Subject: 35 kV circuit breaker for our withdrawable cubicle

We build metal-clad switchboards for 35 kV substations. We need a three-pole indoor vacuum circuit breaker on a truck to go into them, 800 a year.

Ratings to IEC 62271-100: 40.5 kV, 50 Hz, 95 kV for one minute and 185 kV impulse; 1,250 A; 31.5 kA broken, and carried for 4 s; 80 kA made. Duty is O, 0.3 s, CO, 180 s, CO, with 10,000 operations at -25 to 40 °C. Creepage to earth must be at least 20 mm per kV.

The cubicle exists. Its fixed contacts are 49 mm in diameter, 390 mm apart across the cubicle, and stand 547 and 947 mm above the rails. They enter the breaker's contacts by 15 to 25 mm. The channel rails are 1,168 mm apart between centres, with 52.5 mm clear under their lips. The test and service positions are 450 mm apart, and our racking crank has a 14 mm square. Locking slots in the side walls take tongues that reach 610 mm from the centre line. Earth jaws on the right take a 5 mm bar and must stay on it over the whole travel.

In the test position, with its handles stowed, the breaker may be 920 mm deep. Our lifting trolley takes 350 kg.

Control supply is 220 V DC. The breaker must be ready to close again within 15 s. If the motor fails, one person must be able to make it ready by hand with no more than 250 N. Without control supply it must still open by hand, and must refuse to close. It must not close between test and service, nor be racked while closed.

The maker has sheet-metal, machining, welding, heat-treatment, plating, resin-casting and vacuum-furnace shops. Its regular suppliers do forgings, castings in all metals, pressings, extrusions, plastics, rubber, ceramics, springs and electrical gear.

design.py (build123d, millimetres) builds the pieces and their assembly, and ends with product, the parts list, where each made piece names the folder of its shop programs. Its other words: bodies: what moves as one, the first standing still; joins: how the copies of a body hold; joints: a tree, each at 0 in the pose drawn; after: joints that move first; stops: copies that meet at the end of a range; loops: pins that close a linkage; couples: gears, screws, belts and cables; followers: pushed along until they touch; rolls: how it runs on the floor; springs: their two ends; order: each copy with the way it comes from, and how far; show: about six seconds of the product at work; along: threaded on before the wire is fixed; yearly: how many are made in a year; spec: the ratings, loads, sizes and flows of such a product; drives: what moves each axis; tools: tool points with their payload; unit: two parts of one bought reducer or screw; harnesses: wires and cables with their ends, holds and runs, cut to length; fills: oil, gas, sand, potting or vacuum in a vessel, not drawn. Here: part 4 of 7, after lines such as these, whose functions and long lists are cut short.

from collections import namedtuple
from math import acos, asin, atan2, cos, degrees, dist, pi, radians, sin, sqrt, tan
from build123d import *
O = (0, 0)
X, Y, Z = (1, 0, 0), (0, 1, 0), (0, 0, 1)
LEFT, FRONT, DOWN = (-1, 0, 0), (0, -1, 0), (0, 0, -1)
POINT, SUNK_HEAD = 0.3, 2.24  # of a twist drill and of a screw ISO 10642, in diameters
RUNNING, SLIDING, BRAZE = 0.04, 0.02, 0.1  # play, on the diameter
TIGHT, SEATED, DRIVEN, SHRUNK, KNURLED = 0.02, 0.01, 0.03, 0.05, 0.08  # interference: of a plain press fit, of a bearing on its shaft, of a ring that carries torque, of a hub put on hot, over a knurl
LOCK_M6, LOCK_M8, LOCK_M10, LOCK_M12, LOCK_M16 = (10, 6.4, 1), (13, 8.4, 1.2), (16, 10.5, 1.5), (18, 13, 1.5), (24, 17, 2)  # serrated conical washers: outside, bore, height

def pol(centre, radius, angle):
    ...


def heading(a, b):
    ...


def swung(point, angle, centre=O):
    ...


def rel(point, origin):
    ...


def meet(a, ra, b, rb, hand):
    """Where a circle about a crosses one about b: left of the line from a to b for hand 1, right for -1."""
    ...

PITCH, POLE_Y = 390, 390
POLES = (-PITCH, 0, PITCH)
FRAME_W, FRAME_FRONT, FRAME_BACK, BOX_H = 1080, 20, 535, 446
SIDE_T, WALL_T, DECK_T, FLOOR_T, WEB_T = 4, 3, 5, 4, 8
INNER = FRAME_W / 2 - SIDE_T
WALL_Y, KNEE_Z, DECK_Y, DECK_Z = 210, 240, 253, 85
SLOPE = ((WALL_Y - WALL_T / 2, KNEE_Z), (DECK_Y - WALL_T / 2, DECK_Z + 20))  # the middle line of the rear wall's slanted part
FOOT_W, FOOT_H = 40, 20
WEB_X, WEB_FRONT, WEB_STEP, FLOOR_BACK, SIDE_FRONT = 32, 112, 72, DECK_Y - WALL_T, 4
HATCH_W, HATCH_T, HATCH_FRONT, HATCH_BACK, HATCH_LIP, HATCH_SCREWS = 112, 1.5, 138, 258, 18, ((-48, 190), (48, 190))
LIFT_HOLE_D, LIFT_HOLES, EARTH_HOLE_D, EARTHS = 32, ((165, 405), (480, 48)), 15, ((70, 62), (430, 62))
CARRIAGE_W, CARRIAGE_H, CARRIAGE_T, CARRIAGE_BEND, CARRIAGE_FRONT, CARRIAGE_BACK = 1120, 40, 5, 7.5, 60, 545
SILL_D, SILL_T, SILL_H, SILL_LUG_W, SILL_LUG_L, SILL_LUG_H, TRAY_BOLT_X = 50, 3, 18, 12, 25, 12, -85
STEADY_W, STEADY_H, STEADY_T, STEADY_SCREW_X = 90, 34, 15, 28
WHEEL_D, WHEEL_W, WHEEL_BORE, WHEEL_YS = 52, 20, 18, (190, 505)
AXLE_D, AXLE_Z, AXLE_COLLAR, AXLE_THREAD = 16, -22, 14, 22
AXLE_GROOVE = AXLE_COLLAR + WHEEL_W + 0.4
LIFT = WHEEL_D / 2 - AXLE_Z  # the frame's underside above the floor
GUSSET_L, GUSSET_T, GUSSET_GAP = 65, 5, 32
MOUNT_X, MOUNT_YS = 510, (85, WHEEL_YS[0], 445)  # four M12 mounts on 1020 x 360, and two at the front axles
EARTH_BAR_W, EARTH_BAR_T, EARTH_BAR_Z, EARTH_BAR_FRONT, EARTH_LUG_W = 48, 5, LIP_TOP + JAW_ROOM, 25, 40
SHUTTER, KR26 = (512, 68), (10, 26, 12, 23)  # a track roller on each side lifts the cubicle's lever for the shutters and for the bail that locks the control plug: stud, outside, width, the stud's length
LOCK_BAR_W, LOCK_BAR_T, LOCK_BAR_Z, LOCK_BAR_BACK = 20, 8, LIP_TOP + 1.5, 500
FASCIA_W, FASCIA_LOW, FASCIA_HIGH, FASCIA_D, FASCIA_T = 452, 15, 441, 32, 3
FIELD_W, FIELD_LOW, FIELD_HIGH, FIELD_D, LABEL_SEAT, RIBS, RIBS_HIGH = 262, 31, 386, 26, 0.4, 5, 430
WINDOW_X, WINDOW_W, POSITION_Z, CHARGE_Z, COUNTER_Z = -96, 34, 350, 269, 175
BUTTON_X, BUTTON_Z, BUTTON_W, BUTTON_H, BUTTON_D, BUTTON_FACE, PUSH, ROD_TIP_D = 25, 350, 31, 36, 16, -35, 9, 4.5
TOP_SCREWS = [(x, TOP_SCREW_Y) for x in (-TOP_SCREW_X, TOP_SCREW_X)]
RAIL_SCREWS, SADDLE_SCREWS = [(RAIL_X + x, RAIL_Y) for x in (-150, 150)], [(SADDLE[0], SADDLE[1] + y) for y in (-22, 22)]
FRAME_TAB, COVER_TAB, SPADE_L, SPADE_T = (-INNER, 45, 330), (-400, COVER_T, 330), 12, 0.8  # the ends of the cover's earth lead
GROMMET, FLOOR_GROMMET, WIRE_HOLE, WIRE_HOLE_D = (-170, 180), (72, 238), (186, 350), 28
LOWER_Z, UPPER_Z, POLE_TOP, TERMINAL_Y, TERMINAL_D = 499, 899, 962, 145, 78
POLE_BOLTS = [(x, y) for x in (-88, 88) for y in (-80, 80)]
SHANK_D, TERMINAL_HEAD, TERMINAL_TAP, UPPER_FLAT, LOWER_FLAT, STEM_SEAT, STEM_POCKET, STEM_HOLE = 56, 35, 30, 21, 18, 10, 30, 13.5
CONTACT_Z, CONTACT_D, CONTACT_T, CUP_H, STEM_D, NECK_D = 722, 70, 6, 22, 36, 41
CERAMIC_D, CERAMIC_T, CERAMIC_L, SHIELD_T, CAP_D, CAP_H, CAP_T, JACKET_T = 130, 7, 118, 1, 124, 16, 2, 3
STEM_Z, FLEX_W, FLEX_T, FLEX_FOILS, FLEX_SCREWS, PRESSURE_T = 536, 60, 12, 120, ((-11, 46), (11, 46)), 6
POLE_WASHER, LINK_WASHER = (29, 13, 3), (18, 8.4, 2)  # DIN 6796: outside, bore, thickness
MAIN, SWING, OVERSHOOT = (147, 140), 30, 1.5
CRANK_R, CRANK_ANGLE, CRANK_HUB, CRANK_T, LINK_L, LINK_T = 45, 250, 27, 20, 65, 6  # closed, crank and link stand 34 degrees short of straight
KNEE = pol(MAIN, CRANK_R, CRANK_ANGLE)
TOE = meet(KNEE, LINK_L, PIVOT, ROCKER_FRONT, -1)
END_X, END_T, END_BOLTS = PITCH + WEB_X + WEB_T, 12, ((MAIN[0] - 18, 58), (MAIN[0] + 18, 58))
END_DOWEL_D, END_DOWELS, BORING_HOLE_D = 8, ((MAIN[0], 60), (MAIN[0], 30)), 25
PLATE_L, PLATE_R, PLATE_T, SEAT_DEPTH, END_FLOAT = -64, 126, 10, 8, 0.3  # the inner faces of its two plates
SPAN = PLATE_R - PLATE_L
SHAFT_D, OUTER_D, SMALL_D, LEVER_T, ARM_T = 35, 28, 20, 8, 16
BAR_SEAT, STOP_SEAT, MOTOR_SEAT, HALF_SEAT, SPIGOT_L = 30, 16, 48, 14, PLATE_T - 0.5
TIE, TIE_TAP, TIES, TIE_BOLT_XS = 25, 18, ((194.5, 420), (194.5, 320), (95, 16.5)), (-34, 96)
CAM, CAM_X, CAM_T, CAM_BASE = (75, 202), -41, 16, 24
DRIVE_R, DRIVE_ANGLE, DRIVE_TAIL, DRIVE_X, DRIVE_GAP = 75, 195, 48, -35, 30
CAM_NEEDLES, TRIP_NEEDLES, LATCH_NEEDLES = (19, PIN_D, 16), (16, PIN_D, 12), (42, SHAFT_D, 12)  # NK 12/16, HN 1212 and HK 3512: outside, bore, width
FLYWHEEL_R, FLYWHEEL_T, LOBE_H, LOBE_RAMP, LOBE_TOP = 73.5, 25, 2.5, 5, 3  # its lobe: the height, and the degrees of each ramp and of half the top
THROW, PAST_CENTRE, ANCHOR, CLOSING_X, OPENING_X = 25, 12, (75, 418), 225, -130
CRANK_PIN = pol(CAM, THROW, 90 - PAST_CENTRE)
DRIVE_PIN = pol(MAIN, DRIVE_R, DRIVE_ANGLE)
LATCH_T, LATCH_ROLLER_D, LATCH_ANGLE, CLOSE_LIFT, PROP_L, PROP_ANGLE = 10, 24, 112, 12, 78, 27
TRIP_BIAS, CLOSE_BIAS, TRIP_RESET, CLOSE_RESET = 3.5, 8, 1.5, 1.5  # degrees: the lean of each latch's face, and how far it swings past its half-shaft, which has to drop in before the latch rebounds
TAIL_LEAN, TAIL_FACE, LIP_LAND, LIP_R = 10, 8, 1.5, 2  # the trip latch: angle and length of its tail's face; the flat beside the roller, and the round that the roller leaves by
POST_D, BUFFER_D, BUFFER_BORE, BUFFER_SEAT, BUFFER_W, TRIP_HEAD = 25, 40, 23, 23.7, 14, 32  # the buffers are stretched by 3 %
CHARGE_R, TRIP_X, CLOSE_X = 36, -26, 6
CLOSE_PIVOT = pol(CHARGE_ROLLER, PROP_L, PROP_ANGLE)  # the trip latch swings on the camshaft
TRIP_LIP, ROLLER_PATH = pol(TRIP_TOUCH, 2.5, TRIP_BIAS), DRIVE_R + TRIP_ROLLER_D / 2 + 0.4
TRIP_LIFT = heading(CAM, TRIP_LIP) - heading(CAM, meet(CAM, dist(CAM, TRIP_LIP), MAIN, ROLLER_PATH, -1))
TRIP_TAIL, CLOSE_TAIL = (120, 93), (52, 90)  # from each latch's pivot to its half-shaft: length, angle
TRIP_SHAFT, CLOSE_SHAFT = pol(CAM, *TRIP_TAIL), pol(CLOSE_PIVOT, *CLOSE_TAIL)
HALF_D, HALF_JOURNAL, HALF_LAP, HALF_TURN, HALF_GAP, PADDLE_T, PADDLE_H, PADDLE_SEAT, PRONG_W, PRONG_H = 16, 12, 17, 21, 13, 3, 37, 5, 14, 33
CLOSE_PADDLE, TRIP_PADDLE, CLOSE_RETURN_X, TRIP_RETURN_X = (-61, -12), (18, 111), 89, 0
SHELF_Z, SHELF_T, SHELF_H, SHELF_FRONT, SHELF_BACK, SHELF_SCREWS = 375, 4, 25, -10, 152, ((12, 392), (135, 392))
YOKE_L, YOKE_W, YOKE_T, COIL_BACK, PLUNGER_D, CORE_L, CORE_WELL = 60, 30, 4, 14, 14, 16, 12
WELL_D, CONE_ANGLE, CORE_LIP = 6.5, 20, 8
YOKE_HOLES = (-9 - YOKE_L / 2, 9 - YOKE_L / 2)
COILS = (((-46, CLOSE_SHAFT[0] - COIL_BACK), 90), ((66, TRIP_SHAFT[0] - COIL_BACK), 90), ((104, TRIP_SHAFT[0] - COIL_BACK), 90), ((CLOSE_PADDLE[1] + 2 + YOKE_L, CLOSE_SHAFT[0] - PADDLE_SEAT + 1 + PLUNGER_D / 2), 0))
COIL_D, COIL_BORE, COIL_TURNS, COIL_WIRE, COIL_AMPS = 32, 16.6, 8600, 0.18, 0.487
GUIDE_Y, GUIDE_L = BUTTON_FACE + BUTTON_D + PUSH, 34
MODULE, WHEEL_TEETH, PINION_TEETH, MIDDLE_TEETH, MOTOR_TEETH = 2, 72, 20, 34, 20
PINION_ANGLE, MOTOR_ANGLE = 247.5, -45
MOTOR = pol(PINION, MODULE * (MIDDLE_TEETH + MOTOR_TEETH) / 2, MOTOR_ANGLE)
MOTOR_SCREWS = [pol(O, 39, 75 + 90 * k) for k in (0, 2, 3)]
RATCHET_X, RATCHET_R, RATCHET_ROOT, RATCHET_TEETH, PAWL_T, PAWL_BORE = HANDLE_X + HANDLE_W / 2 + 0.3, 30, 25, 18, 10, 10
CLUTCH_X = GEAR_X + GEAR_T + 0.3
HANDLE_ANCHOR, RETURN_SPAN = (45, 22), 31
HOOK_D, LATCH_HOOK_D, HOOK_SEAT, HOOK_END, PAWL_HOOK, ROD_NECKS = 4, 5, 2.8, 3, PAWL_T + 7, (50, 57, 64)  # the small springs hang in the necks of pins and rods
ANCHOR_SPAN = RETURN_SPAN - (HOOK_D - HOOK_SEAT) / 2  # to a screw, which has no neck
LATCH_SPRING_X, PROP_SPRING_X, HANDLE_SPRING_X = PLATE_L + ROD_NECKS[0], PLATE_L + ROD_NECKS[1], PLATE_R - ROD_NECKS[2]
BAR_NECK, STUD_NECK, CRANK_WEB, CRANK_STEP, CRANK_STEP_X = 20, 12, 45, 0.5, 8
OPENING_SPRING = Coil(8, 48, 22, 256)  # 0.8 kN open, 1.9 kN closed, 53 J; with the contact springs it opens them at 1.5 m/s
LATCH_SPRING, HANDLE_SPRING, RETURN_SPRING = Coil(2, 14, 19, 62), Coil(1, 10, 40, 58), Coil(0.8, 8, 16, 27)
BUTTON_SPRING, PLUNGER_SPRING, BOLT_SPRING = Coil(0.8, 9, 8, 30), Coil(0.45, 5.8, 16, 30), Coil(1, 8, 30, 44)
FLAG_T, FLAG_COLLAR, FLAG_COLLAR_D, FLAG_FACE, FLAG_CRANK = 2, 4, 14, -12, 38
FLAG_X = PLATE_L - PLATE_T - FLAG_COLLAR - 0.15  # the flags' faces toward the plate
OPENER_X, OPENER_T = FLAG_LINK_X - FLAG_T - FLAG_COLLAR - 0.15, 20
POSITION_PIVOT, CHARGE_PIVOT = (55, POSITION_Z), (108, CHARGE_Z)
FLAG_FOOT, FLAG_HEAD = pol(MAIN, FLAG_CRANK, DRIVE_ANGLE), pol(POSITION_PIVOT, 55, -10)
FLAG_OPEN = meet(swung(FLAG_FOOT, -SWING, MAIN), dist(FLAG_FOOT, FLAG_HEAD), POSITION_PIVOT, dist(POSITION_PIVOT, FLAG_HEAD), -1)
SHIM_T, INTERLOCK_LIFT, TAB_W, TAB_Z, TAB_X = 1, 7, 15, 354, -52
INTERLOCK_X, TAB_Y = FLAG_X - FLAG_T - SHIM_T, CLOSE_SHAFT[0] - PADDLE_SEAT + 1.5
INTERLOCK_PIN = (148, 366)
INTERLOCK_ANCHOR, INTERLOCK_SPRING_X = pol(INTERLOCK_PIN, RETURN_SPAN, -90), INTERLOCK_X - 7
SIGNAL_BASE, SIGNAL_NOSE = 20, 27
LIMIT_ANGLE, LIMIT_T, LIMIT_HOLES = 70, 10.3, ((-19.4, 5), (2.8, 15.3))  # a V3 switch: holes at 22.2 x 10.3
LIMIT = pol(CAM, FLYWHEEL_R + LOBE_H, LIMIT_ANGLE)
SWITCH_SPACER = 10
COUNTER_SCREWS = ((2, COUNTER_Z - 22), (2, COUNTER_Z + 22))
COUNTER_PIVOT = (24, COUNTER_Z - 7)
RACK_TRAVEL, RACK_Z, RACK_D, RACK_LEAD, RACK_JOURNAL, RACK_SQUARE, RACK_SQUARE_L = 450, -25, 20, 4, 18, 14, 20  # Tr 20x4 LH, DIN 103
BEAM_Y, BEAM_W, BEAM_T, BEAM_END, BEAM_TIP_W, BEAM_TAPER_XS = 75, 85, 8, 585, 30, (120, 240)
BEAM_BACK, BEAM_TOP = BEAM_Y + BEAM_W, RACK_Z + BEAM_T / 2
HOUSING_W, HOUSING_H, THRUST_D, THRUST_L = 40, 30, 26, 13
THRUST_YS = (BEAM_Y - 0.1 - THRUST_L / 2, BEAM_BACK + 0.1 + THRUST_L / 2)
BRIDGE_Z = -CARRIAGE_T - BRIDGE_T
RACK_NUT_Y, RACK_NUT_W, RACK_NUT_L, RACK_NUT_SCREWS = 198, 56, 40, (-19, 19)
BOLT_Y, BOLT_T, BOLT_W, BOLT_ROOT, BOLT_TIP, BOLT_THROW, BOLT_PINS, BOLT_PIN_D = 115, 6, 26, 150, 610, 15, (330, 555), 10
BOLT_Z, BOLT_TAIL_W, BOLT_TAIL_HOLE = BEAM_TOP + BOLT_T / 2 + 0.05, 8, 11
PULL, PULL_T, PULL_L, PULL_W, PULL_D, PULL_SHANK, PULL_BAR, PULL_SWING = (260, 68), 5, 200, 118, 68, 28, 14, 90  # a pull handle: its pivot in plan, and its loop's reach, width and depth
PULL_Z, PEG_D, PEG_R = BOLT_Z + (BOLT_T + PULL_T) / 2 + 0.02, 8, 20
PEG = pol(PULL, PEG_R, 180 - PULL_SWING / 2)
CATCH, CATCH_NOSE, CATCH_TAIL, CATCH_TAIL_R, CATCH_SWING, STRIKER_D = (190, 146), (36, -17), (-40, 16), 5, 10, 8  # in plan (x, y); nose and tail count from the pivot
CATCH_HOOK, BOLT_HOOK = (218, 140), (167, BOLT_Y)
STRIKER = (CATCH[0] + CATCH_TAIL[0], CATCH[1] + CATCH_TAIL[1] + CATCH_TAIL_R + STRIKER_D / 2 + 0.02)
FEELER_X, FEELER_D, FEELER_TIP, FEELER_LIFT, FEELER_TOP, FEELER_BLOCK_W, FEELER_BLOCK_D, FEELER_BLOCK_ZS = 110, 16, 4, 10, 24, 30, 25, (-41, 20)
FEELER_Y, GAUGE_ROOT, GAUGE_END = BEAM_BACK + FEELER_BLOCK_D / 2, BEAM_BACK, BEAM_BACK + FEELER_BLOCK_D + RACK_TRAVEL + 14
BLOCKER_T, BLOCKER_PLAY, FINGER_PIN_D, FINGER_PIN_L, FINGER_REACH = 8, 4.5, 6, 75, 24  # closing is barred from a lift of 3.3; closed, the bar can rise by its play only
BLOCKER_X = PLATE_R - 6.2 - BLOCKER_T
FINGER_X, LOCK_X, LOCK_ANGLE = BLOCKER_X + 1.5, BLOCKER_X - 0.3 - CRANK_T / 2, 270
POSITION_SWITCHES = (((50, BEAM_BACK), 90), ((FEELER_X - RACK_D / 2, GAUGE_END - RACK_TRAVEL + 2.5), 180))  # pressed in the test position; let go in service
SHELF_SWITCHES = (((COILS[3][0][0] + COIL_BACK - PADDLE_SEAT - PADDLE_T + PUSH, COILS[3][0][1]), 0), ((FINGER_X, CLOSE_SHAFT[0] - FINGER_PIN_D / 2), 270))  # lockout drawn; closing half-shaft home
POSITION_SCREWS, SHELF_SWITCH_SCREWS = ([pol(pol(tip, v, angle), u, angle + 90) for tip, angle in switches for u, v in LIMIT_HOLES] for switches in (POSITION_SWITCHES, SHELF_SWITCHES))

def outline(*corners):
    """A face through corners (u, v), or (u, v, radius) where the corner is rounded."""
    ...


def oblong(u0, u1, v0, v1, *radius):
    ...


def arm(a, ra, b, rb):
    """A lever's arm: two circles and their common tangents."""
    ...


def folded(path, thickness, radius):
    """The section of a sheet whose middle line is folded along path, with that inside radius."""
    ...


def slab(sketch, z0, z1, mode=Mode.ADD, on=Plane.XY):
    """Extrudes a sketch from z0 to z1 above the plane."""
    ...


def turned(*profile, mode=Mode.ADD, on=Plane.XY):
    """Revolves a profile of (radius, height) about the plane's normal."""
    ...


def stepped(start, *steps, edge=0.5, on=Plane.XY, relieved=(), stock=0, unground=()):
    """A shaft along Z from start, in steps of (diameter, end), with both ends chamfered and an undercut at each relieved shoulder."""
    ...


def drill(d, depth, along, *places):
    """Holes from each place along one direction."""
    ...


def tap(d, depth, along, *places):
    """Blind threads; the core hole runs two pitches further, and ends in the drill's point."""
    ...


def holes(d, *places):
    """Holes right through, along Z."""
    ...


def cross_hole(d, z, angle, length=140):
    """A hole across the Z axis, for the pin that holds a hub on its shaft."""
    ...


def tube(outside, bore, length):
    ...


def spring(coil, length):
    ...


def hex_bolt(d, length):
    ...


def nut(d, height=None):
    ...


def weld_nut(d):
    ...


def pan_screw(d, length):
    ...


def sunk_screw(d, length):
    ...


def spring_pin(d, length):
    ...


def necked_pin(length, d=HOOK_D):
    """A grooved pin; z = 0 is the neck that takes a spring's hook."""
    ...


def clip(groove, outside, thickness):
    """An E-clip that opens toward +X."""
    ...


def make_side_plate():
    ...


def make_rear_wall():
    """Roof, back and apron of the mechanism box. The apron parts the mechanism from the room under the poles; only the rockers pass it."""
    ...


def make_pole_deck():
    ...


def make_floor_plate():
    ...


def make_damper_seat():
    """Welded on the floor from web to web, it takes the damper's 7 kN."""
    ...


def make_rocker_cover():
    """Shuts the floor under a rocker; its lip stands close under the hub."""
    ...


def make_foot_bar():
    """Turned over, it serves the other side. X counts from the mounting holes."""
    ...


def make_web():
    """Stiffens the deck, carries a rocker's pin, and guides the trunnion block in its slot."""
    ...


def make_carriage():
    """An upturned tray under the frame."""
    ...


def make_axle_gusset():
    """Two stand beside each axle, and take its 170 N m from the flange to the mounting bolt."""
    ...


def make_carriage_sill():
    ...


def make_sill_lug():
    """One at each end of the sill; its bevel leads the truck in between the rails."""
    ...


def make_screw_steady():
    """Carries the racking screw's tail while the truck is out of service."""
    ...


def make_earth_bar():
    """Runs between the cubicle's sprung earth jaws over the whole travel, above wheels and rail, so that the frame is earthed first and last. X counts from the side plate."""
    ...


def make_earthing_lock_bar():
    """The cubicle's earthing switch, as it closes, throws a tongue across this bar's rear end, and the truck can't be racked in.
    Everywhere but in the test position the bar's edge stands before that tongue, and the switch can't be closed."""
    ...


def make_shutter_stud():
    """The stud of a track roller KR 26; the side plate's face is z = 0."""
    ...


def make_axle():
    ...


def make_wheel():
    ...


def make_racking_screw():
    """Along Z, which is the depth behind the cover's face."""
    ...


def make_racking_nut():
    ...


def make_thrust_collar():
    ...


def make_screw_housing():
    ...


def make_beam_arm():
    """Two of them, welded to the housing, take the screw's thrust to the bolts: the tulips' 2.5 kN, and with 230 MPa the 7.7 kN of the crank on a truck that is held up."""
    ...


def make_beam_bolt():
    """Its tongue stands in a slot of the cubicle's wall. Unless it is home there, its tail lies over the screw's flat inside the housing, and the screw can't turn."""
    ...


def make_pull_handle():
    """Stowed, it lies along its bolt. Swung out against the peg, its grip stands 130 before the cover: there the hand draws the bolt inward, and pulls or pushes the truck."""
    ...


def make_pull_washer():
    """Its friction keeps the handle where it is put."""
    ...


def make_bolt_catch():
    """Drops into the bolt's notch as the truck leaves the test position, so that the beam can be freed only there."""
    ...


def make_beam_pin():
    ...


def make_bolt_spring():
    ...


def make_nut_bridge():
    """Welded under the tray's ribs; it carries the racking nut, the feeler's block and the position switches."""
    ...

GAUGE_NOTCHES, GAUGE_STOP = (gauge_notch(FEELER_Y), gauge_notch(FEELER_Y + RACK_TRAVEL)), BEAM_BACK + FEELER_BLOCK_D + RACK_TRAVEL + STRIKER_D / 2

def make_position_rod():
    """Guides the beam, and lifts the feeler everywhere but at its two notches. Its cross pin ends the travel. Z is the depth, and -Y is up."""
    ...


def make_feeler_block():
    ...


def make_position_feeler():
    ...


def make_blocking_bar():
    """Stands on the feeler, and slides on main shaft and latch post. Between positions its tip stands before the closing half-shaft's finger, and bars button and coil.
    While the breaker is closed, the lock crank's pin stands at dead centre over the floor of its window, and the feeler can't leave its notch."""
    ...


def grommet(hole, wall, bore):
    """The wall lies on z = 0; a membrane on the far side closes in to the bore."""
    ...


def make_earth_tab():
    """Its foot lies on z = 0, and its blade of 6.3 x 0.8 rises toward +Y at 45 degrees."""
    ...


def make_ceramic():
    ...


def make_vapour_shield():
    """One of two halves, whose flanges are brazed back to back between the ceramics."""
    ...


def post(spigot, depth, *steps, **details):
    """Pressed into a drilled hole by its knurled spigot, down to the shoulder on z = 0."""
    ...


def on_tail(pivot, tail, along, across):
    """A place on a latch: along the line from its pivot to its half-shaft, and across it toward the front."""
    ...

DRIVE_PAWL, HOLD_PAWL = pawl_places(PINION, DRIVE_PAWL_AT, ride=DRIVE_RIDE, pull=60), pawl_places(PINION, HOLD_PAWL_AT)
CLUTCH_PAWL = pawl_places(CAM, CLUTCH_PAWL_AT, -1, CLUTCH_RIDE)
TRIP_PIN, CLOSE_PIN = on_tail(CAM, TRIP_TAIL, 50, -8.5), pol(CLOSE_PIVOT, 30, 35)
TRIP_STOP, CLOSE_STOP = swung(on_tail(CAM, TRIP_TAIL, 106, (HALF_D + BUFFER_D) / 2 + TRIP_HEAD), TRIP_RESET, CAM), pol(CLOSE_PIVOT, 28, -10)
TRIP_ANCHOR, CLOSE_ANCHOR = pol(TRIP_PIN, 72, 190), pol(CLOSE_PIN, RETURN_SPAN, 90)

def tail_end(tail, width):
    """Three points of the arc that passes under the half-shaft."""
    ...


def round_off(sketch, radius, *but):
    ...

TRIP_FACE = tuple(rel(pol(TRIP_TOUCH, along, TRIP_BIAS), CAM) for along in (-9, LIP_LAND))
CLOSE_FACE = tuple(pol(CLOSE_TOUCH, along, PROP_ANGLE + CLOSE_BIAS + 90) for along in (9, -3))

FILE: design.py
def make_trip_latch():
    """A prop whose face leans off its pivot, so that the roller throws it aside with 34 N m once the half-shaft lets the tail by; its needles resist with 0.5.
    While the breaker is open its flank lies on the roller, and its head keeps the half-shaft turned. It is slim, so that it keeps up with the roller in closing."""
    tip, head = tail_end(TRIP_TAIL, TRIP_HEAD), HALF_D / 2 + TRIP_HEAD
    u, v = swung(rel(CLOSE_PIVOT, CAM), TRIP_LIFT - TRIP_TAIL[1])
    front = ((102, head), (106, 22), (79, -7), (48, -1), (18, 12), (0, 20))
    back = ((0, -20), (50, -16), (u - 6, v + BUFFER_D / 2), (u + 4, v + BUFFER_D / 2))  # its elbow meets the rear buffer
    throat = pol(tip[0], -TAIL_FACE, TRIP_TAIL[1] + TAIL_LEAN)  # the tail lands on the half-shaft with its face, not its edge
    flank = [swung(rel(pol(MAIN, ROLLER_PATH, a), CAM), TRIP_LIFT) for a in (172, 160)]
    lip = meet(pol(TRIP_FACE[1], LIP_R, 90 + TRIP_BIAS), LIP_R, swung(rel(MAIN, CAM), TRIP_LIFT), ROLLER_PATH, -1)
    with BuildPart() as p:
        with BuildSketch() as s:
            with BuildLine():
                ThreePointArc(*tip)
                Polyline(tip[2], *(on_tail(O, TRIP_TAIL, *q) for q in front), *TRIP_FACE)
                RadiusArc(TRIP_FACE[1], lip, -LIP_R)
                ThreePointArc(lip, *flank)
                Polyline(flank[1], pol(O, 20, TRIP_LIFT - 105), *(on_tail(O, TRIP_TAIL, *q) for q in back), throat, tip[0])
            make_face()
            Circle(28)
            round_off(s, 3, tip[0], *TRIP_FACE, lip)
            fillet(s.vertices().sort_by_distance((*tip[0], 0))[0], 0.3)  # the edge that the half-shaft lets go
        extrude(amount=LATCH_T / 2, both=True)
        holes(LATCH_NEEDLES[0] - TIGHT, O)
        holes(LATCH_HOOK_D, rel(TRIP_PIN, CAM))
    return p.part


def make_closing_latch():
    """The same kind of prop; it holds the camshaft just past dead centre."""
    tip = tail_end(CLOSE_TAIL, 13)
    with BuildPart() as p:
        with BuildSketch() as s:
            with BuildLine():
                ThreePointArc(*tip)
                Polyline(tip[2], (-25, 12), *CLOSE_FACE, (0, -17), (38, -15), (38, 8), (27, 25), (2, 25), (-HALF_D / 2, 40), tip[0])
            make_face()
            round_off(s, 4, tip[0], tip[2], *CLOSE_FACE)
        extrude(amount=LATCH_T / 2, both=True)
        holes(SMALL_D, O)
        holes(LATCH_HOOK_D, rel(CLOSE_PIN, CLOSE_PIVOT))
        with BuildSketch():  # it swings over its stop pin
            SlotArc(Edge.make_three_point_arc(*(swung(rel(CLOSE_STOP, CLOSE_PIVOT), turn) for turn in (-CLOSE_RESET, CLOSE_LIFT / 2, CLOSE_LIFT))), 8.2)
        extrude(amount=LATCH_T, both=True, mode=Mode.SUBTRACT)
    return p.part


def paddle_screws(span):
    return span[0] + 9, span[1] - 9


def half_shaft(latch_x, tail, span, return_x):
    """Cut to its axis where the latch's tail passes, with a flat for the paddle."""
    gap = Plane((0, 0, latch_x), x_dir=Z, z_dir=pol(O, 1, tail[1] - 90 + HALF_LAP))
    with BuildPart() as p:
        stepped(PLATE_L - PLATE_T, (HALF_JOURNAL - RUNNING, PLATE_L + 0.3), (HALF_D, PLATE_R - 0.3), (HALF_JOURNAL - RUNNING, PLATE_R + PLATE_T))
        slab(oblong(-HALF_GAP / 2, HALF_GAP / 2, 0, HALF_D, 1), -HALF_D, HALF_D, Mode.SUBTRACT, gap)
        slab(oblong(-HALF_D, -PADDLE_SEAT, -HALF_D, HALF_D), span[0] - 0.5, span[1] + 0.5, Mode.SUBTRACT)
        for x in paddle_screws(span):
            cross_hole(5, x, 0)
        cross_hole(HOOK_D, return_x, 90)
    return p.part


def make_closing_half_shaft():
    with BuildPart() as p:
        add(half_shaft(CLOSE_X, CLOSE_TAIL, CLOSE_PADDLE, CLOSE_RETURN_X))
        cross_hole(FINGER_PIN_D, FINGER_X, 90)
    return p.part


def make_trip_half_shaft():
    return half_shaft(TRIP_X, TRIP_TAIL, TRIP_PADDLE, TRIP_RETURN_X)


def paddle(span, height, *gaps):
    """What button and coils push."""
    top = [corner for u, v in gaps for corner in ((u, height, 3), (u, HALF_D / 2, 4), (v, HALF_D / 2, 4), (v, height, 3))]
    with BuildPart() as p:
        slab(outline((span[1], -HALF_D / 2, 3), (span[0], -HALF_D / 2, 3), (span[0], height, 3), *top, (span[1], height, 3)), 0, PADDLE_T)
        holes(5.5, *[(x, 0) for x in paddle_screws(span)])
    return p.part


def make_closing_paddle():
    return paddle(CLOSE_PADDLE, PADDLE_H)


def make_trip_paddle():
    """Only a prong for the button and each coil, so that it springs back fast."""
    prongs = [BUTTON_X, *(x for (x, _), _ in COILS[1:3])]
    return paddle(TRIP_PADDLE, PRONG_H, *((u + PRONG_W / 2, v - PRONG_W / 2) for u, v in zip(prongs, prongs[1:])))


def push_rod(shaft):
    """Z is the depth behind the cover's face."""
    groove, end = GUIDE_Y + GUIDE_L, shaft[0] - PADDLE_SEAT - PADDLE_T
    r, tip, shoulder = ROD_TIP_D / 2, BUTTON_FACE + BUTTON_D - 9.5, BUTTON_FACE + BUTTON_D - 2
    with BuildPart() as p:
        turned((0, tip), (r - 0.4, tip), (r, tip + 0.8), (r, shoulder), (3, shoulder), (3, groove), (2.5, groove), (2.5, groove + 0.75), (3, groove + 0.75), (3, end, 2.5), (0, end))
    return p.part


def make_closing_rod():
    return push_rod(CLOSE_SHAFT)


def make_trip_rod():
    return push_rod(TRIP_SHAFT)


def make_button_spring():
    return spring(BUTTON_SPRING, PUSH + 14)


def make_button_guide():
    top = SHELF_Z - BUTTON_Z
    with BuildPart() as p:
        slab(oblong(-32.5, 32.5, 0, GUIDE_L), -top, top)
        drill(6.2, GUIDE_L, Y, (-BUTTON_X, 0, 0), (BUTTON_X, 0, 0))
        drill(10, 12, Y, (-BUTTON_X, 0, 0), (BUTTON_X, 0, 0))
        tap(4, 12, DOWN, *[(x, y - GUIDE_Y, top) for x, y in GUIDE_SCREWS])
    return p.part


YOKE_SCREWS = [pol(place, v, angle) for place, angle in COILS for v in YOKE_HOLES]
GUIDE_SCREWS = [(x, GUIDE_Y + GUIDE_L / 2) for x in (-12, 12)]
RETURNS = ((CLOSE_RETURN_X, CLOSE_SHAFT), (TRIP_RETURN_X, TRIP_SHAFT))

def make_coil_shelf():
    half = SHELF_T / 2
    with BuildPart() as p:
        slab(folded([(PLATE_L + half, SHELF_H), (PLATE_L + half, half), (PLATE_R - half, half), (PLATE_R - half, SHELF_H)], SHELF_T, SHELF_T), -SHELF_BACK, -SHELF_FRONT, on=Plane.XZ)
        drill(4, SPAN, X, *[(PLATE_L, y, z - SHELF_Z) for y, z in SHELF_SCREWS])
        holes(4.5, *YOKE_SCREWS, *GUIDE_SCREWS)
        holes(3, *SHELF_SWITCH_SCREWS)
        holes(4, *[(x, shaft[0] - ANCHOR_SPAN) for x, shaft in RETURNS])
    return p.part


def make_coil_yoke():
    """The plunger runs along Y; y = 0 is the face toward the paddle."""
    half, top = YOKE_T / 2, SHELF_Z - BUTTON_Z - YOKE_T / 2
    with BuildPart() as p:
        slab(folded([(half - YOKE_L, -COIL_D / 2), (half - YOKE_L, top), (-half, top), (-half, -COIL_D / 2)], YOKE_T, YOKE_T), -YOKE_W / 2, YOKE_W / 2, on=Plane.YZ)
        drill(PLUNGER_D, YOKE_L, FRONT, O)
        holes(4, *[(0, v) for v in YOKE_HOLES])
    return p.part


BOBBIN_L, BOBBIN_T, BOBBIN_ROOT = YOKE_L - 2 * YOKE_T - 0.2, 1.2, 0.5


def make_coil_bobbin():
    """Its bore is drafted from both ends to a waist that guides the plunger."""
    bore, core, flange = PLUNGER_D / 2 + 0.05, COIL_BORE / 2, COIL_D / 2 + 0.3
    half = [(bore + 0.25, 0), (flange, 0), (flange, BOBBIN_T - 0.25), (core, BOBBIN_T, BOBBIN_ROOT)]
    with BuildPart() as p:
        turned(*half, *[(r, BOBBIN_L - z, *radius) for r, z, *radius in half[::-1]], (bore, BOBBIN_L / 2))
    return p.part


def make_coil_winding():
    """450 ohm and 107 W, for pulses of 50 ms at 220 V DC. At 70 % of that it starts with 29 N; the trip half-shaft needs 20 to 24."""
    length = BOBBIN_L - 2 * BOBBIN_T
    with BuildPart() as p:
        turned((COIL_BORE / 2, 0, BOBBIN_ROOT), (COIL_D / 2, 0), (COIL_D / 2, length), (COIL_BORE / 2, length, BOBBIN_ROOT))
    return p.part


def make_coil_core():
    """Knurled under its head, where it is pressed into the yoke; its well takes the plunger's spring. The cone gives the pull at the start of the stroke."""
    lip, well = -CORE_L - CORE_LIP, WELL_D / 2
    with BuildPart() as p:
        stepped(lip, (PLUNGER_D - 0.5, -YOKE_T - 2), (PLUNGER_D + KNURLED, 0), (PLUNGER_D + 3, 2), edge=0.3)
        holes(4.2, O)
        turned((0, lip), (well + CORE_LIP * tan(radians(CONE_ANGLE)), lip), (well, -CORE_L), (well, CORE_WELL - CORE_L), (0, CORE_WELL - CORE_L), mode=Mode.SUBTRACT)
    return p.part


PLUNGER_FACE, PLUNGER_PIN_D, PLUNGER_GRIP = CORE_L + PUSH, 3, 8


def make_coil_plunger():
    depth, r, tail = PLUNGER_GRIP + 1, PLUNGER_D / 2 - 0.1, CORE_L - YOKE_L - 1
    with BuildPart() as p:
        turned((0, tail), (r - 0.5, tail), (r, tail + 0.5), (r, (WELL_D / 2 - r) / tan(radians(CONE_ANGLE))), (WELL_D / 2, 0), O)
        turned(O, (PLUNGER_PIN_D / 2, 0), (PLUNGER_PIN_D / 2, -depth), (0, -depth - POINT * PLUNGER_PIN_D), mode=Mode.SUBTRACT)
    return p.part


def make_plunger_pin():
    """Of brass, so that the flux crosses the gap and not the pin."""
    groove = PLUNGER_FACE + 2
    return post(PLUNGER_PIN_D, PLUNGER_GRIP, (4, groove), (3.2, groove + 0.65), (4, PLUNGER_FACE + COIL_BACK - PADDLE_SEAT - PADDLE_T))


def make_plunger_spring():
    return spring(PLUNGER_SPRING, CORE_WELL + PUSH)


# ---------------------------------------------------------------- indicators and closing interlock
def flag(pivot, low, high):
    """A flag's web and its face, folded to lie behind the window; the web lies from z = 0 down."""
    face = FLAG_FACE - pivot[0]
    slab(outline((face + 14, low), (face + 30, -6), (0, -6), (0, 6), (face + 30, 6), (face + 14, high)), -FLAG_T, 0)
    slab(folded([(face + 14, -FLAG_T / 2), (face + FLAG_T / 2, -FLAG_T / 2), (face + FLAG_T / 2, -WINDOW_W - 3)], FLAG_T, FLAG_T), -high, -low, on=Plane.XZ)


def make_position_flag():
    head = rel(FLAG_HEAD, POSITION_PIVOT)
    with BuildPart() as p:
        flag(POSITION_PIVOT, -13, 37)
        slab(arm(O, 9, head, 7), -FLAG_T, 0)
        holes(8, O)
        holes(6, head)
    return p.part


def make_charge_flag():
    y, sole = rel((CAM[0], CAM[1] + SIGNAL_NOSE), CHARGE_PIVOT)
    with BuildPart() as p:
        flag(CHARGE_PIVOT, -13, 36)
        slab(arm(O, 9, (-15, 0), 6), -FLAG_T, 0)
        slab(outline((y - 22, sole, 2), (y + 18, sole, 2), (y + 8, -5), (y - 12, -5)), -FLAG_T, 0)  # rests on the signal cam
        holes(8, O)
    return p.part


def make_flag_link():
    end = (dist(FLAG_FOOT, FLAG_HEAD), 0)
    with BuildPart() as p:
        slab(arm(O, 6.5, end, 6.5), -FLAG_T, 0)
        holes(8, O, end)
    return p.part


FLAG_GROOVE = FLAG_COLLAR + FLAG_T + 0.3
INTERLOCK_GROOVE = FLAG_GROOVE + SHIM_T + FLAG_T


def pivot_pin(spigot, groove):
    return post(6, spigot, (FLAG_COLLAR_D, FLAG_COLLAR), (7.8, groove), (6, groove + 0.75), (7.8, groove + 2.3))


def make_flag_pin():
    return pivot_pin(5, FLAG_GROOVE)


def make_interlock_pin():
    """Carries the position flag and, beside it, the interlock lever."""
    return pivot_pin(SPIGOT_L, INTERLOCK_GROOVE)


def make_interlock_lever():
    """While the breaker is closed, its tab stands behind the closing paddle and bars button and coil. The position flag's pin lifts it out at the end of opening.
    If the button is still held as the breaker closes, the tab lies on the paddle's edge and drops in afterwards."""
    (front, sole), (u, v), half = rel((TAB_Y, TAB_Z), POSITION_PIVOT), rel(INTERLOCK_PIN, POSITION_PIVOT), FLAG_T / 2
    back, root, reach = front + TAB_W, sole + 2 * FLAG_T + 1, dist(POSITION_PIVOT, FLAG_OPEN)
    knee = pol(O, reach + 5, heading(POSITION_PIVOT, FLAG_OPEN) + degrees(asin(FLAG_COLLAR_D / 2 / reach)) - INTERLOCK_LIFT)
    with BuildPart() as p:
        with BuildSketch():
            Circle(8)
            add(outline((0, -8), pol(O, reach - 15, heading(O, knee)), knee, (front, knee[1], 1), (front, root), (back, root), (back, knee[1], 1), (u + 6, knee[1], 3), (u + 6, v + 6, 3), (reach, v + 6, 20), (0, 8)))
        extrude(amount=-FLAG_T)
        slab(folded([(root, -half), (sole + half, -half), (sole + half, TAB_X - INTERLOCK_X)], FLAG_T, FLAG_T), front, back, on=Plane.YZ)
        holes(8, O)
        holes(HOOK_D, (u, v))
    return p.part


def make_limit_switch():
    """The origin is the tip of its plunger, pressed."""
    with BuildPart() as p:
        slab(oblong(-22.2, 5.6, 2.2, 18.1, 2), 0, LIMIT_T)
        holes(3.2, *LIMIT_HOLES)
        drill(4.1, 9.5, Y, (0, 2.2, LIMIT_T / 2))
    return p.part


def make_limit_plunger():
    with BuildPart() as p:
        turned(O, (2, 0, 1.8), (2, 10), (0, 10))
    return p.part


def make_counter():
    """The origin is the pivot of its lever, on the mechanism plate."""
    front, middle = 2 - FIELD_D + FASCIA_T - COUNTER_PIVOT[0], COUNTER_Z - COUNTER_PIVOT[1]
    with BuildPart() as p:
        slab(oblong(front, -8, middle - 14, middle + 14, 2), -42, 0)
        slab(oblong(-30, -14, middle - 28, middle + 28, 3), -2, 0)
        slab(oblong(-10, 6, -6, 6, 2), -22, -6)
        holes(4.5, *[rel(s, COUNTER_PIVOT) for s in COUNTER_SCREWS])
        drill(4.1, 12, Z, (0, 0, -22))
        with Locations(*[(front, middle, -10 - 6 * k) for k in range(5)]):
            Box(2, 9, 4.5, mode=Mode.SUBTRACT)
    return p.part


def make_counter_lever():
    with BuildPart() as p:
        slab(arm(O, 5, (56, 0), 3), -24.5, -22.5)
        stepped(-24, (4, -10.2))
    return p.part


# ---------------------------------------------------------------- places
def P(x, y, z):
    """A point of the frame, measured from the floor."""
    return Vector(x, y, z + LIFT)


def at(x=0, y=0, z=0, up=Z, along=X):
    return Plane(P(x, y, z), x_dir=along, z_dir=up).location


def side(x, place=O, angle=0, way=1):
    """A piece drawn in the side view: its Z along way * X, its X at that angle."""
    return at(x, *place, up=(way, 0, 0), along=(0, *pol(O, 1, angle)))


def on_poles(z, up=Z):
    return [at(x, POLE_Y, z, up) for x in POLES]


def in_bottles(height, way=1):
    """In pairs about the contact faces, the lower first; way 1 points away from them."""
    return [at(x, POLE_Y, CONTACT_Z + end * height, (0, 0, end * way)) for x in POLES for end in (-1, 1)]


def on_arms(y):
    return [at(x, POLE_Y + y, z, Y) for x in POLES for z in (LOWER_Z, UPPER_Z)]


def in_coils(along, way=1):
    """On each coil's axis, so far beyond its yoke's face; way 1 points as the plunger is drawn."""
    return [at(*pol(place, along, angle), BUTTON_Z, pol(O, way, angle), Z) for place, angle in COILS]


def on_strut(along):
    """So far from each eye of the strut toward the other, the crank's first."""
    return [at(CLOSING_X, *pol(eye, along, angle), (0, *pol(O, 1, angle))) for eye, angle in STRUT_ENDS]


def on_beam(x, y, z):
    """A flat piece on the right half of beam or carriage, and before it the same turned over on the left."""
    return [at(-x, y, z, DOWN, LEFT), at(x, y, z)]


def hung(tip, angle, z):
    """A microswitch that lies flat under that height."""
    return at(*tip, z, DOWN, pol(O, 1, angle + 90))


def across(centre, pins):
    return [at(x, *centre, (0, *pol(O, 1, angle))) for x, angle in pins]


def hooks(coil, a, b, seat_a=HOOK_SEAT, seat_b=HOOK_SEAT):
    """The ends of a tension spring that is hooked round necks at a and b."""
    way = (b - a).normalized()
    return a - way * (seat_a + coil.wire) / 2, b + way * (seat_b + coil.wire) / 2


def hooked(ends, pins=X):
    return Plane(ends[0], x_dir=(ends[1] - ends[0]).cross(Vector(pins)), z_dir=ends[1] - ends[0]).location


OUT_L, OUT_R = PLATE_L - PLATE_T, PLATE_R + PLATE_T
LINK_ANGLE, LINK_X, PIN_WAYS = heading(KNEE, TOE), CRANK_T / 2 + 0.8, tuple(zip(POLES, (-1, 1, 1)))
DAMPER_X, ROLLER_X = OPENER_X - OPENER_T / 2, LATCH_T / 2 + 1
CAM_ROLLER_X, TRIP_ROLLER_X = (DRIVE_X + hand * (DRIVE_GAP / 2 - 0.2) for hand in (-1, 1))  # their faces toward the levers
WHEELS = [(hand, y) for hand in (-1, 1) for y in WHEEL_YS]
RETURN_Z, KEY_ANGLE = BUTTON_Z + 1, MOTOR_ANGLE + 180 + 180 / MOTOR_TEETH
FLAG_PINS = ((OUT_L, CHARGE_PIVOT, -1), (FLAG_X - FLAG_T, FLAG_HEAD, -1), (OPENER_X, FLAG_FOOT, 1))
HOOK_PINS = ((RATCHET_X + PAWL_HOOK, DRIVE_PAWL[1], 1), (RATCHET_X + PAWL_HOOK, HOLD_PAWL[1], 1), (CLUTCH_X + PAWL_HOOK, CLUTCH_PAWL[1], 1), (HANDLE_SPRING_X, DRIVE_PAWL[2], -1))
STRUT_ENDS = ((CRANK_PIN, heading(CRANK_PIN, ANCHOR)), (ANCHOR, heading(ANCHOR, CRANK_PIN)))
OPENING_HOOKS = hooks(OPENING_SPRING, P(OPENING_X, *DRIVE_PIN), P(OPENING_X, *ANCHOR), STUD_NECK, BAR_NECK)
LATCH_HOOKS = hooks(LATCH_SPRING, P(LATCH_SPRING_X, *TRIP_PIN), P(LATCH_SPRING_X, *TRIP_ANCHOR))
HANDLE_HOOKS = hooks(HANDLE_SPRING, P(HANDLE_SPRING_X, *DRIVE_PAWL[2]), P(HANDLE_SPRING_X, *HANDLE_ANCHOR))
RETURN_SPRINGS = [(moving, fixed, hooks(RETURN_SPRING, P(x, *a), P(x, *b)), X) for moving, fixed, x, a, b in (
    ("driving pawl", "handle", RATCHET_X + PAWL_HOOK, *DRIVE_PAWL[1:]), ("holding pawl", "frame", RATCHET_X + PAWL_HOOK, *HOLD_PAWL[1:]),
    ("clutch pawl", "charging wheel", CLUTCH_X + PAWL_HOOK, *CLUTCH_PAWL[1:]), ("closing latch", "frame", PROP_SPRING_X, CLOSE_PIN, CLOSE_ANCHOR))]
RETURN_SPRINGS += [(body, "frame", hooks(RETURN_SPRING, P(x, shaft[0], RETURN_Z), P(x, shaft[0] - RETURN_SPAN, RETURN_Z)), Z) for body, (x, shaft) in zip(("closing half-shaft", "trip half-shaft"), RETURNS)]
RETURN_SPRINGS += [("closing interlock", "frame", hooks(RETURN_SPRING, P(INTERLOCK_SPRING_X, *INTERLOCK_PIN), P(INTERLOCK_SPRING_X, *INTERLOCK_ANCHOR)), X)]
SIDES = (("left", -1), ("right", 1))
PULL_SEATS = [at(hand * PULL[0], PULL[1], BOLT_Z + BOLT_T / 2) for _, hand in SIDES]
BOLT_HOOK_Z = BEAM_TOP + BOLT_T + 4.7
BOLT_HOOKS = [hooks(BOLT_SPRING, *(P(hand * x, y, BOLT_HOOK_Z) for x, y in (BOLT_HOOK, CATCH_HOOK))) for _, hand in SIDES]
SWITCH_SEATS = [*(at(x, y, SHELF_Z, DOWN) for x, y in SHELF_SWITCH_SCREWS), *(at(x, y, BRIDGE_Z, DOWN) for x, y in POSITION_SCREWS)]
SWITCH_TRAVEL = LOBE_H - 0.5
SWITCHES = {  # each microswitch's place, and how far its plunger stands out as drawn
    "limit switch": (side(OUT_R, LIMIT, LIMIT_ANGLE - 90), 0),
    "charged switch": (side(OUT_R + LIMIT_T, LIMIT, LIMIT_ANGLE - 90), 0),
    "lockout switch": (hung(*SHELF_SWITCHES[0], SHELF_Z - 2 * SWITCH_SPACER), SWITCH_TRAVEL),
    "latch switch": (hung(*SHELF_SWITCHES[1], SHELF_Z), 0),
    "test switch": (hung(*POSITION_SWITCHES[0], BRIDGE_Z - SWITCH_SPACER), 0),
    "service switch": (hung(*POSITION_SWITCHES[1], BRIDGE_Z - SWITCH_SPACER), 0)}
WALL_IN = WALL_Y - WALL_T
SLOPE_IN, SLOPE_DOWN = ((0, *pol(O, 1, heading(*SLOPE) + turn)) for turn in (-90, 0))
TIE_MOUNTS = {  # what it sticks to, its place, the way it faces, the way the bundle runs, and half the bundle
    "roof": ("Rear wall-1", (-105, GROMMET[1] - 10, BOX_H), Z, LEFT, 6.5),
    "drop": ("Rear wall-1", (GROMMET[0], WALL_IN, 392), FRONT, DOWN, 6.5),
    "under board": ("Rear wall-1", (-235, WALL_IN, 262), FRONT, LEFT, 6),
    "under plug": ("Rear wall-1", (-320, WALL_IN, 262), FRONT, LEFT, 6),
    "over switch": ("Rear wall-1", (-420, WALL_IN, 262), FRONT, LEFT, 5),
    "beside plate": ("Rear wall-1", (-125, WALL_IN, 318), FRONT, (1, 0, 0.6), 6),
    "limit lead": ("Right plate-1", (OUT_R, 158, 285), X, (0, -1, -0.7), 3.5),
    "closing lead": ("Left plate-1", (PLATE_L, 138, 300), X, FRONT, 2.5),
    "behind latches": ("Tie bar-2", (-20, TIES[1][0], TIES[1][1] + TIE / 2), Z, X, 6),
    "behind gears": ("Tie bar-2", (50, TIES[1][0], TIES[1][1] + TIE / 2), Z, X, 5),
    "behind spring": ("Rear wall-1", (165, WALL_IN, WIRE_HOLE[1]), FRONT, X, 4.5),
    "wall": ("Rear wall-1", (260, WALL_IN, 262), FRONT, DOWN, 2.5),
    "floor": ("Floor plate-1", (320, 170, FLOOR_T), Z, FRONT, 2.5),
    "knee": ("Rear wall-1", (-150, WALL_IN, 256), FRONT, DOWN, 3.5),
    "slope": ("Rear wall-1", (-175, *pol(pol(SLOPE[0], dist(*SLOPE) / 2, heading(*SLOPE)), WALL_T / 2, heading(*SLOPE) - 90)), SLOPE_IN, SLOPE_DOWN, 3.5),
    "apron": ("Rear wall-1", (-150, FLOOR_BACK, 88), FRONT, X, 3.5),
    "behind damper": ("Rear wall-1", (-60, FLOOR_BACK, 88), FRONT, X, 3.5),
    "over rocker": ("Rear wall-1", (20, FLOOR_BACK, 88), FRONT, X, 3.5)}


# The faces under the washers of the bolts that are shaken
MOUNT_SEATS = [at(x, y, -CARRIAGE_T, DOWN) for x in (-MOUNT_X, MOUNT_X) for y in MOUNT_YS]
STEADY_SEATS = [at(x, CARRIAGE_BACK - CARRIAGE_T, AXLE_Z, FRONT) for x in (-STEADY_SCREW_X, STEADY_SCREW_X)]
POLE_SEATS = [at(x + u, POLE_Y + v, DECK_Z - DECK_T, DOWN) for x in POLES for u, v in POLE_BOLTS]
LINK_SEATS = [at(x + u, POLE_Y + v, LOWER_Z - LOWER_FLAT - FLEX_T, DOWN) for x in POLES for u, v in FLEX_SCREWS]
END_SEATS = [side(hand * (END_X + END_T), bolt, way=hand) for hand in (-1, 1) for bolt in END_BOLTS]
PLATE_SEATS = [side(x, tie, way=way) for x, way in ((OUT_L, -1), (OUT_R, 1)) for tie in TIES]
FRAME_SEATS = [*(at(x, WALL_Y, z, Y) for x in TIE_BOLT_XS for _, z in TIES[:2]), *(at(x, TIES[2][0], 0, DOWN) for x in TIE_BOLT_XS)]
MOTOR_SEATS = [side(OUT_R + 8, (MOTOR[0] + u, MOTOR[1] + v)) for u, v in MOTOR_SCREWS]
EARTH_SEATS = [side(-FRAME_W / 2, EARTHS[0], way=-1), *(side(FRAME_W / 2 + EARTH_BAR_T, place) for place in EARTHS)]
SHUTTER_SEATS = [side(hand * FRAME_W / 2, SHUTTER, way=hand) for _, hand in SIDES]
EARTH_TABS = [at(*FRAME_TAB, X, FRONT), at(*COVER_TAB, Y, X)]


def copies(piece, places, lift=0):
    return [place * Pos(Z=lift) * piece for place in places]


if __name__ == "__main__":
    assembly = Compound(children=[
        # frame
        at() * make_floor_plate(),  # Floor plate-1
        *copies(make_foot_bar(), [at(-MOUNT_X, 0, FOOT_H / 2, DOWN, LEFT), at(MOUNT_X, 0, FOOT_H / 2)]),  # Foot bar
        *copies(make_web(), [side(x + u) for x in POLES for u in (-WEB_X - WEB_T, WEB_X)]),  # Web
        at(0, 0, FLOOR_T) * make_damper_seat(),  # Damper seat-1
        at() * make_pole_deck(),  # Pole deck-1
        at() * make_rear_wall(),  # Rear wall-1
        *copies(make_side_plate(), [side(-FRAME_W / 2), side(INNER)]),  # Side plate
        *copies(grommet(LIFT_HOLE_D, SIDE_T, 0), [side(hand * INNER, LIFT_HOLES[0], way=hand) for hand in (-1, 1)]),  # Blind grommet
        *copies(make_rocker_cover(), [at(x) for x in POLES]),  # Rocker cover
        *copies(pan_screw(4, 6), [at(x + u, y, -HATCH_T, DOWN) for x in POLES for u, y in HATCH_SCREWS]),  # Floor screw
        *copies(weld_nut(6), [at(*screw, BOX_H - WALL_T, DOWN) for screw in TOP_SCREWS]),  # Cover nut
        *copies(weld_nut(5), [at(*screw, BOX_H - WALL_T, DOWN) for screw in RAIL_SCREWS + SADDLE_SCREWS]),  # Roof nut
        *copies(make_earth_tab(), EARTH_TABS),  # Earth tab
        *copies(weld_nut(12), [side(-INNER, EARTHS[0]), *(side(INNER, place, way=-1) for place in EARTHS)]),  # Earth nut
        at(FRAME_W / 2) * make_earth_bar(),  # Earth bar-1
        at(-FRAME_W / 2, LOCK_BAR_BACK, LOCK_BAR_Z) * make_earthing_lock_bar(),  # Earthing lock bar-1
        *copies(make_shutter_stud(), SHUTTER_SEATS),  # Shutter stud
        *copies(tube(KR26[1], KR26[0] + 3, KR26[2]), SHUTTER_SEATS, 0.6),  # Shutter roller
        *copies(weld_nut(KR26[0]), [side(hand * INNER, SHUTTER, way=-hand) for _, hand in SIDES]),  # Shutter nut
        *copies(tube(*POLE_WASHER), EARTH_SEATS),  # Earth washer
        *copies(hex_bolt(12, 25), EARTH_SEATS, POLE_WASHER[2]),  # Earth bolt
        *copies(grommet(EARTH_HOLE_D, SIDE_T, 0), [side(hand * INNER, place, way=hand) for hand in (-1, 1) for place in END_DOWELS]),  # Small blind grommet
        # carriage
        at() * make_carriage(),  # Carriage-1
        at(0, CARRIAGE_BACK - CARRIAGE_T, -CARRIAGE_H) * make_carriage_sill(),  # Carriage sill-1
        *copies(make_sill_lug(), on_beam(CARRIAGE_W / 2, CARRIAGE_BACK - CARRIAGE_T + SILL_D, SILL_T + SILL_LUG_H / 2 - CARRIAGE_H)),  # Sill lug
        at(TRAY_BOLT_X, CARRIAGE_BACK, AXLE_Z, Y) * hex_bolt(8, 20),  # Tray bolt-1
        at(TRAY_BOLT_X, CARRIAGE_BACK - CARRIAGE_T, AXLE_Z, FRONT) * nut(8, 9.2),  # Tray nut-1
        *copies(make_axle_gusset(), [at(0, y + way * (GUSSET_GAP + GUSSET_T) / 2, 0, (0, -hand, 0), (hand, 0, 0)) for hand, y in WHEELS for way in (-1, 1)]),  # Axle gusset
        at(0, CARRIAGE_BACK, AXLE_Z) * make_screw_steady(),  # Screw steady-1
        *copies(tube(*LOCK_M8), STEADY_SEATS),  # Steady washer
        *copies(hex_bolt(8, 20), STEADY_SEATS, LOCK_M8[2]),  # Steady bolt
        *copies(make_axle(), [side(hand * CARRIAGE_W / 2, (y, AXLE_Z), way=hand) for hand, y in WHEELS]),  # Axle
        *copies(nut(12, 14.4), [side(hand * (CARRIAGE_W / 2 - CARRIAGE_T), (y, AXLE_Z), way=-hand) for hand, y in WHEELS]),  # Axle nut
        *copies(make_wheel(), [side(hand * (CARRIAGE_W / 2 + AXLE_COLLAR + 0.2), (y, AXLE_Z), way=hand) for hand, y in WHEELS]),  # Wheel
        *copies(tube(WHEEL_BORE, AXLE_D, WHEEL_W), [side(hand * (CARRIAGE_W / 2 + AXLE_COLLAR + 0.2), (y, AXLE_Z), way=hand) for hand, y in WHEELS]),  # Axle bush
        *copies(clip(12, 23, 1.3), [side(hand * (CARRIAGE_W / 2 + AXLE_GROOVE + 0.02), (y, AXLE_Z), -90, hand) for hand, y in WHEELS]),  # Wheel clip
        *copies(tube(*LOCK_M12), MOUNT_SEATS),  # Mounting washer
        *copies(hex_bolt(12, 25), MOUNT_SEATS, LOCK_M12[2]),  # Mounting bolt
        # racking gear
        at(0, 0, BRIDGE_Z) * make_nut_bridge(),  # Nut bridge-1
        at(0, RACK_NUT_Y, RACK_Z) * make_racking_nut(),  # Racking nut-1
        *copies(sunk_screw(8, 20), [at(x, RACK_NUT_Y, -CARRIAGE_T) for x in RACK_NUT_SCREWS]),  # Bridge screw
        at(0, 0, RACK_Z, Y) * make_racking_screw(),  # Racking screw-1
        *copies(make_thrust_collar(), [at(0, y, RACK_Z, Y) for y in THRUST_YS]),  # Thrust collar
        *copies(spring_pin(5, THRUST_D), [at(0, y, RACK_Z) for y in THRUST_YS]),  # Collar dowel
        at(0, BEAM_Y, RACK_Z, Y) * make_screw_housing(),  # Screw housing-1
        *copies(make_beam_arm(), on_beam(0, 0, RACK_Z)),  # Beam arm
        *copies(make_beam_bolt(), on_beam(0, 0, BOLT_Z)),  # Beam bolt
        *copies(make_bolt_catch(), on_beam(*CATCH, BOLT_Z)),  # Bolt catch
        *copies(make_beam_pin(), [*(at(hand * x, y, BEAM_TOP) for _, hand in SIDES for x, y in (CATCH, *((x, BOLT_Y) for x in BOLT_PINS))), *PULL_SEATS]),  # Beam pin
        *copies(make_pull_handle(), on_beam(*PULL, PULL_Z)),  # Pull handle
        *copies(make_pull_washer(), PULL_SEATS, PULL_T + 0.02),  # Friction washer
        *copies(spring_pin(PEG_D, 10), [at(hand * PEG[0], PEG[1], BOLT_Z + BOLT_T / 2) for _, hand in SIDES]),  # Pull dowel
        *copies(necked_pin(12), [at(hand * x, y, BOLT_HOOK_Z) for x, y in (BOLT_HOOK, CATCH_HOOK) for _, hand in SIDES]),  # Bolt dowel
        *copies(make_bolt_spring(), [hooked(ends, Z) for ends in BOLT_HOOKS]),  # Bolt spring
        *copies(spring_pin(STRIKER_D, 14), [at(hand * STRIKER[0], STRIKER[1], -CARRIAGE_T - 7, along=Y) for _, hand in SIDES]),  # Striker dowel
        at(FEELER_X, 0, RACK_Z, Y) * make_position_rod(),  # Position rod-1

        at(FEELER_X, GAUGE_STOP, RACK_Z, along=Y) * spring_pin(STRIKER_D, 26),  # Travel dowel-1
        at(FEELER_X, FEELER_Y) * make_feeler_block(),  # Feeler block-1
        at(FEELER_X, FEELER_Y) * make_position_feeler(),  # Position feeler-1
        side(BLOCKER_X) * make_blocking_bar(),  # Blocking bar-1
        *copies(tube(37, 21, 3), [side(PLATE_R - x, CLOSE_PIVOT) for x in (6, 3)]),  # Post washer
        at(FINGER_X, CLOSE_SHAFT[0], CLOSE_SHAFT[1] - FINGER_REACH + FINGER_PIN_L / 2, along=Y) * spring_pin(FINGER_PIN_D, FINGER_PIN_L),  # Finger dowel-1
        # interrupters
        *copies(make_ceramic(), in_bottles(SHIELD_T)),  # Ceramic
        *copies(make_vapour_shield(), in_bottles(0)),  # Vapour shield
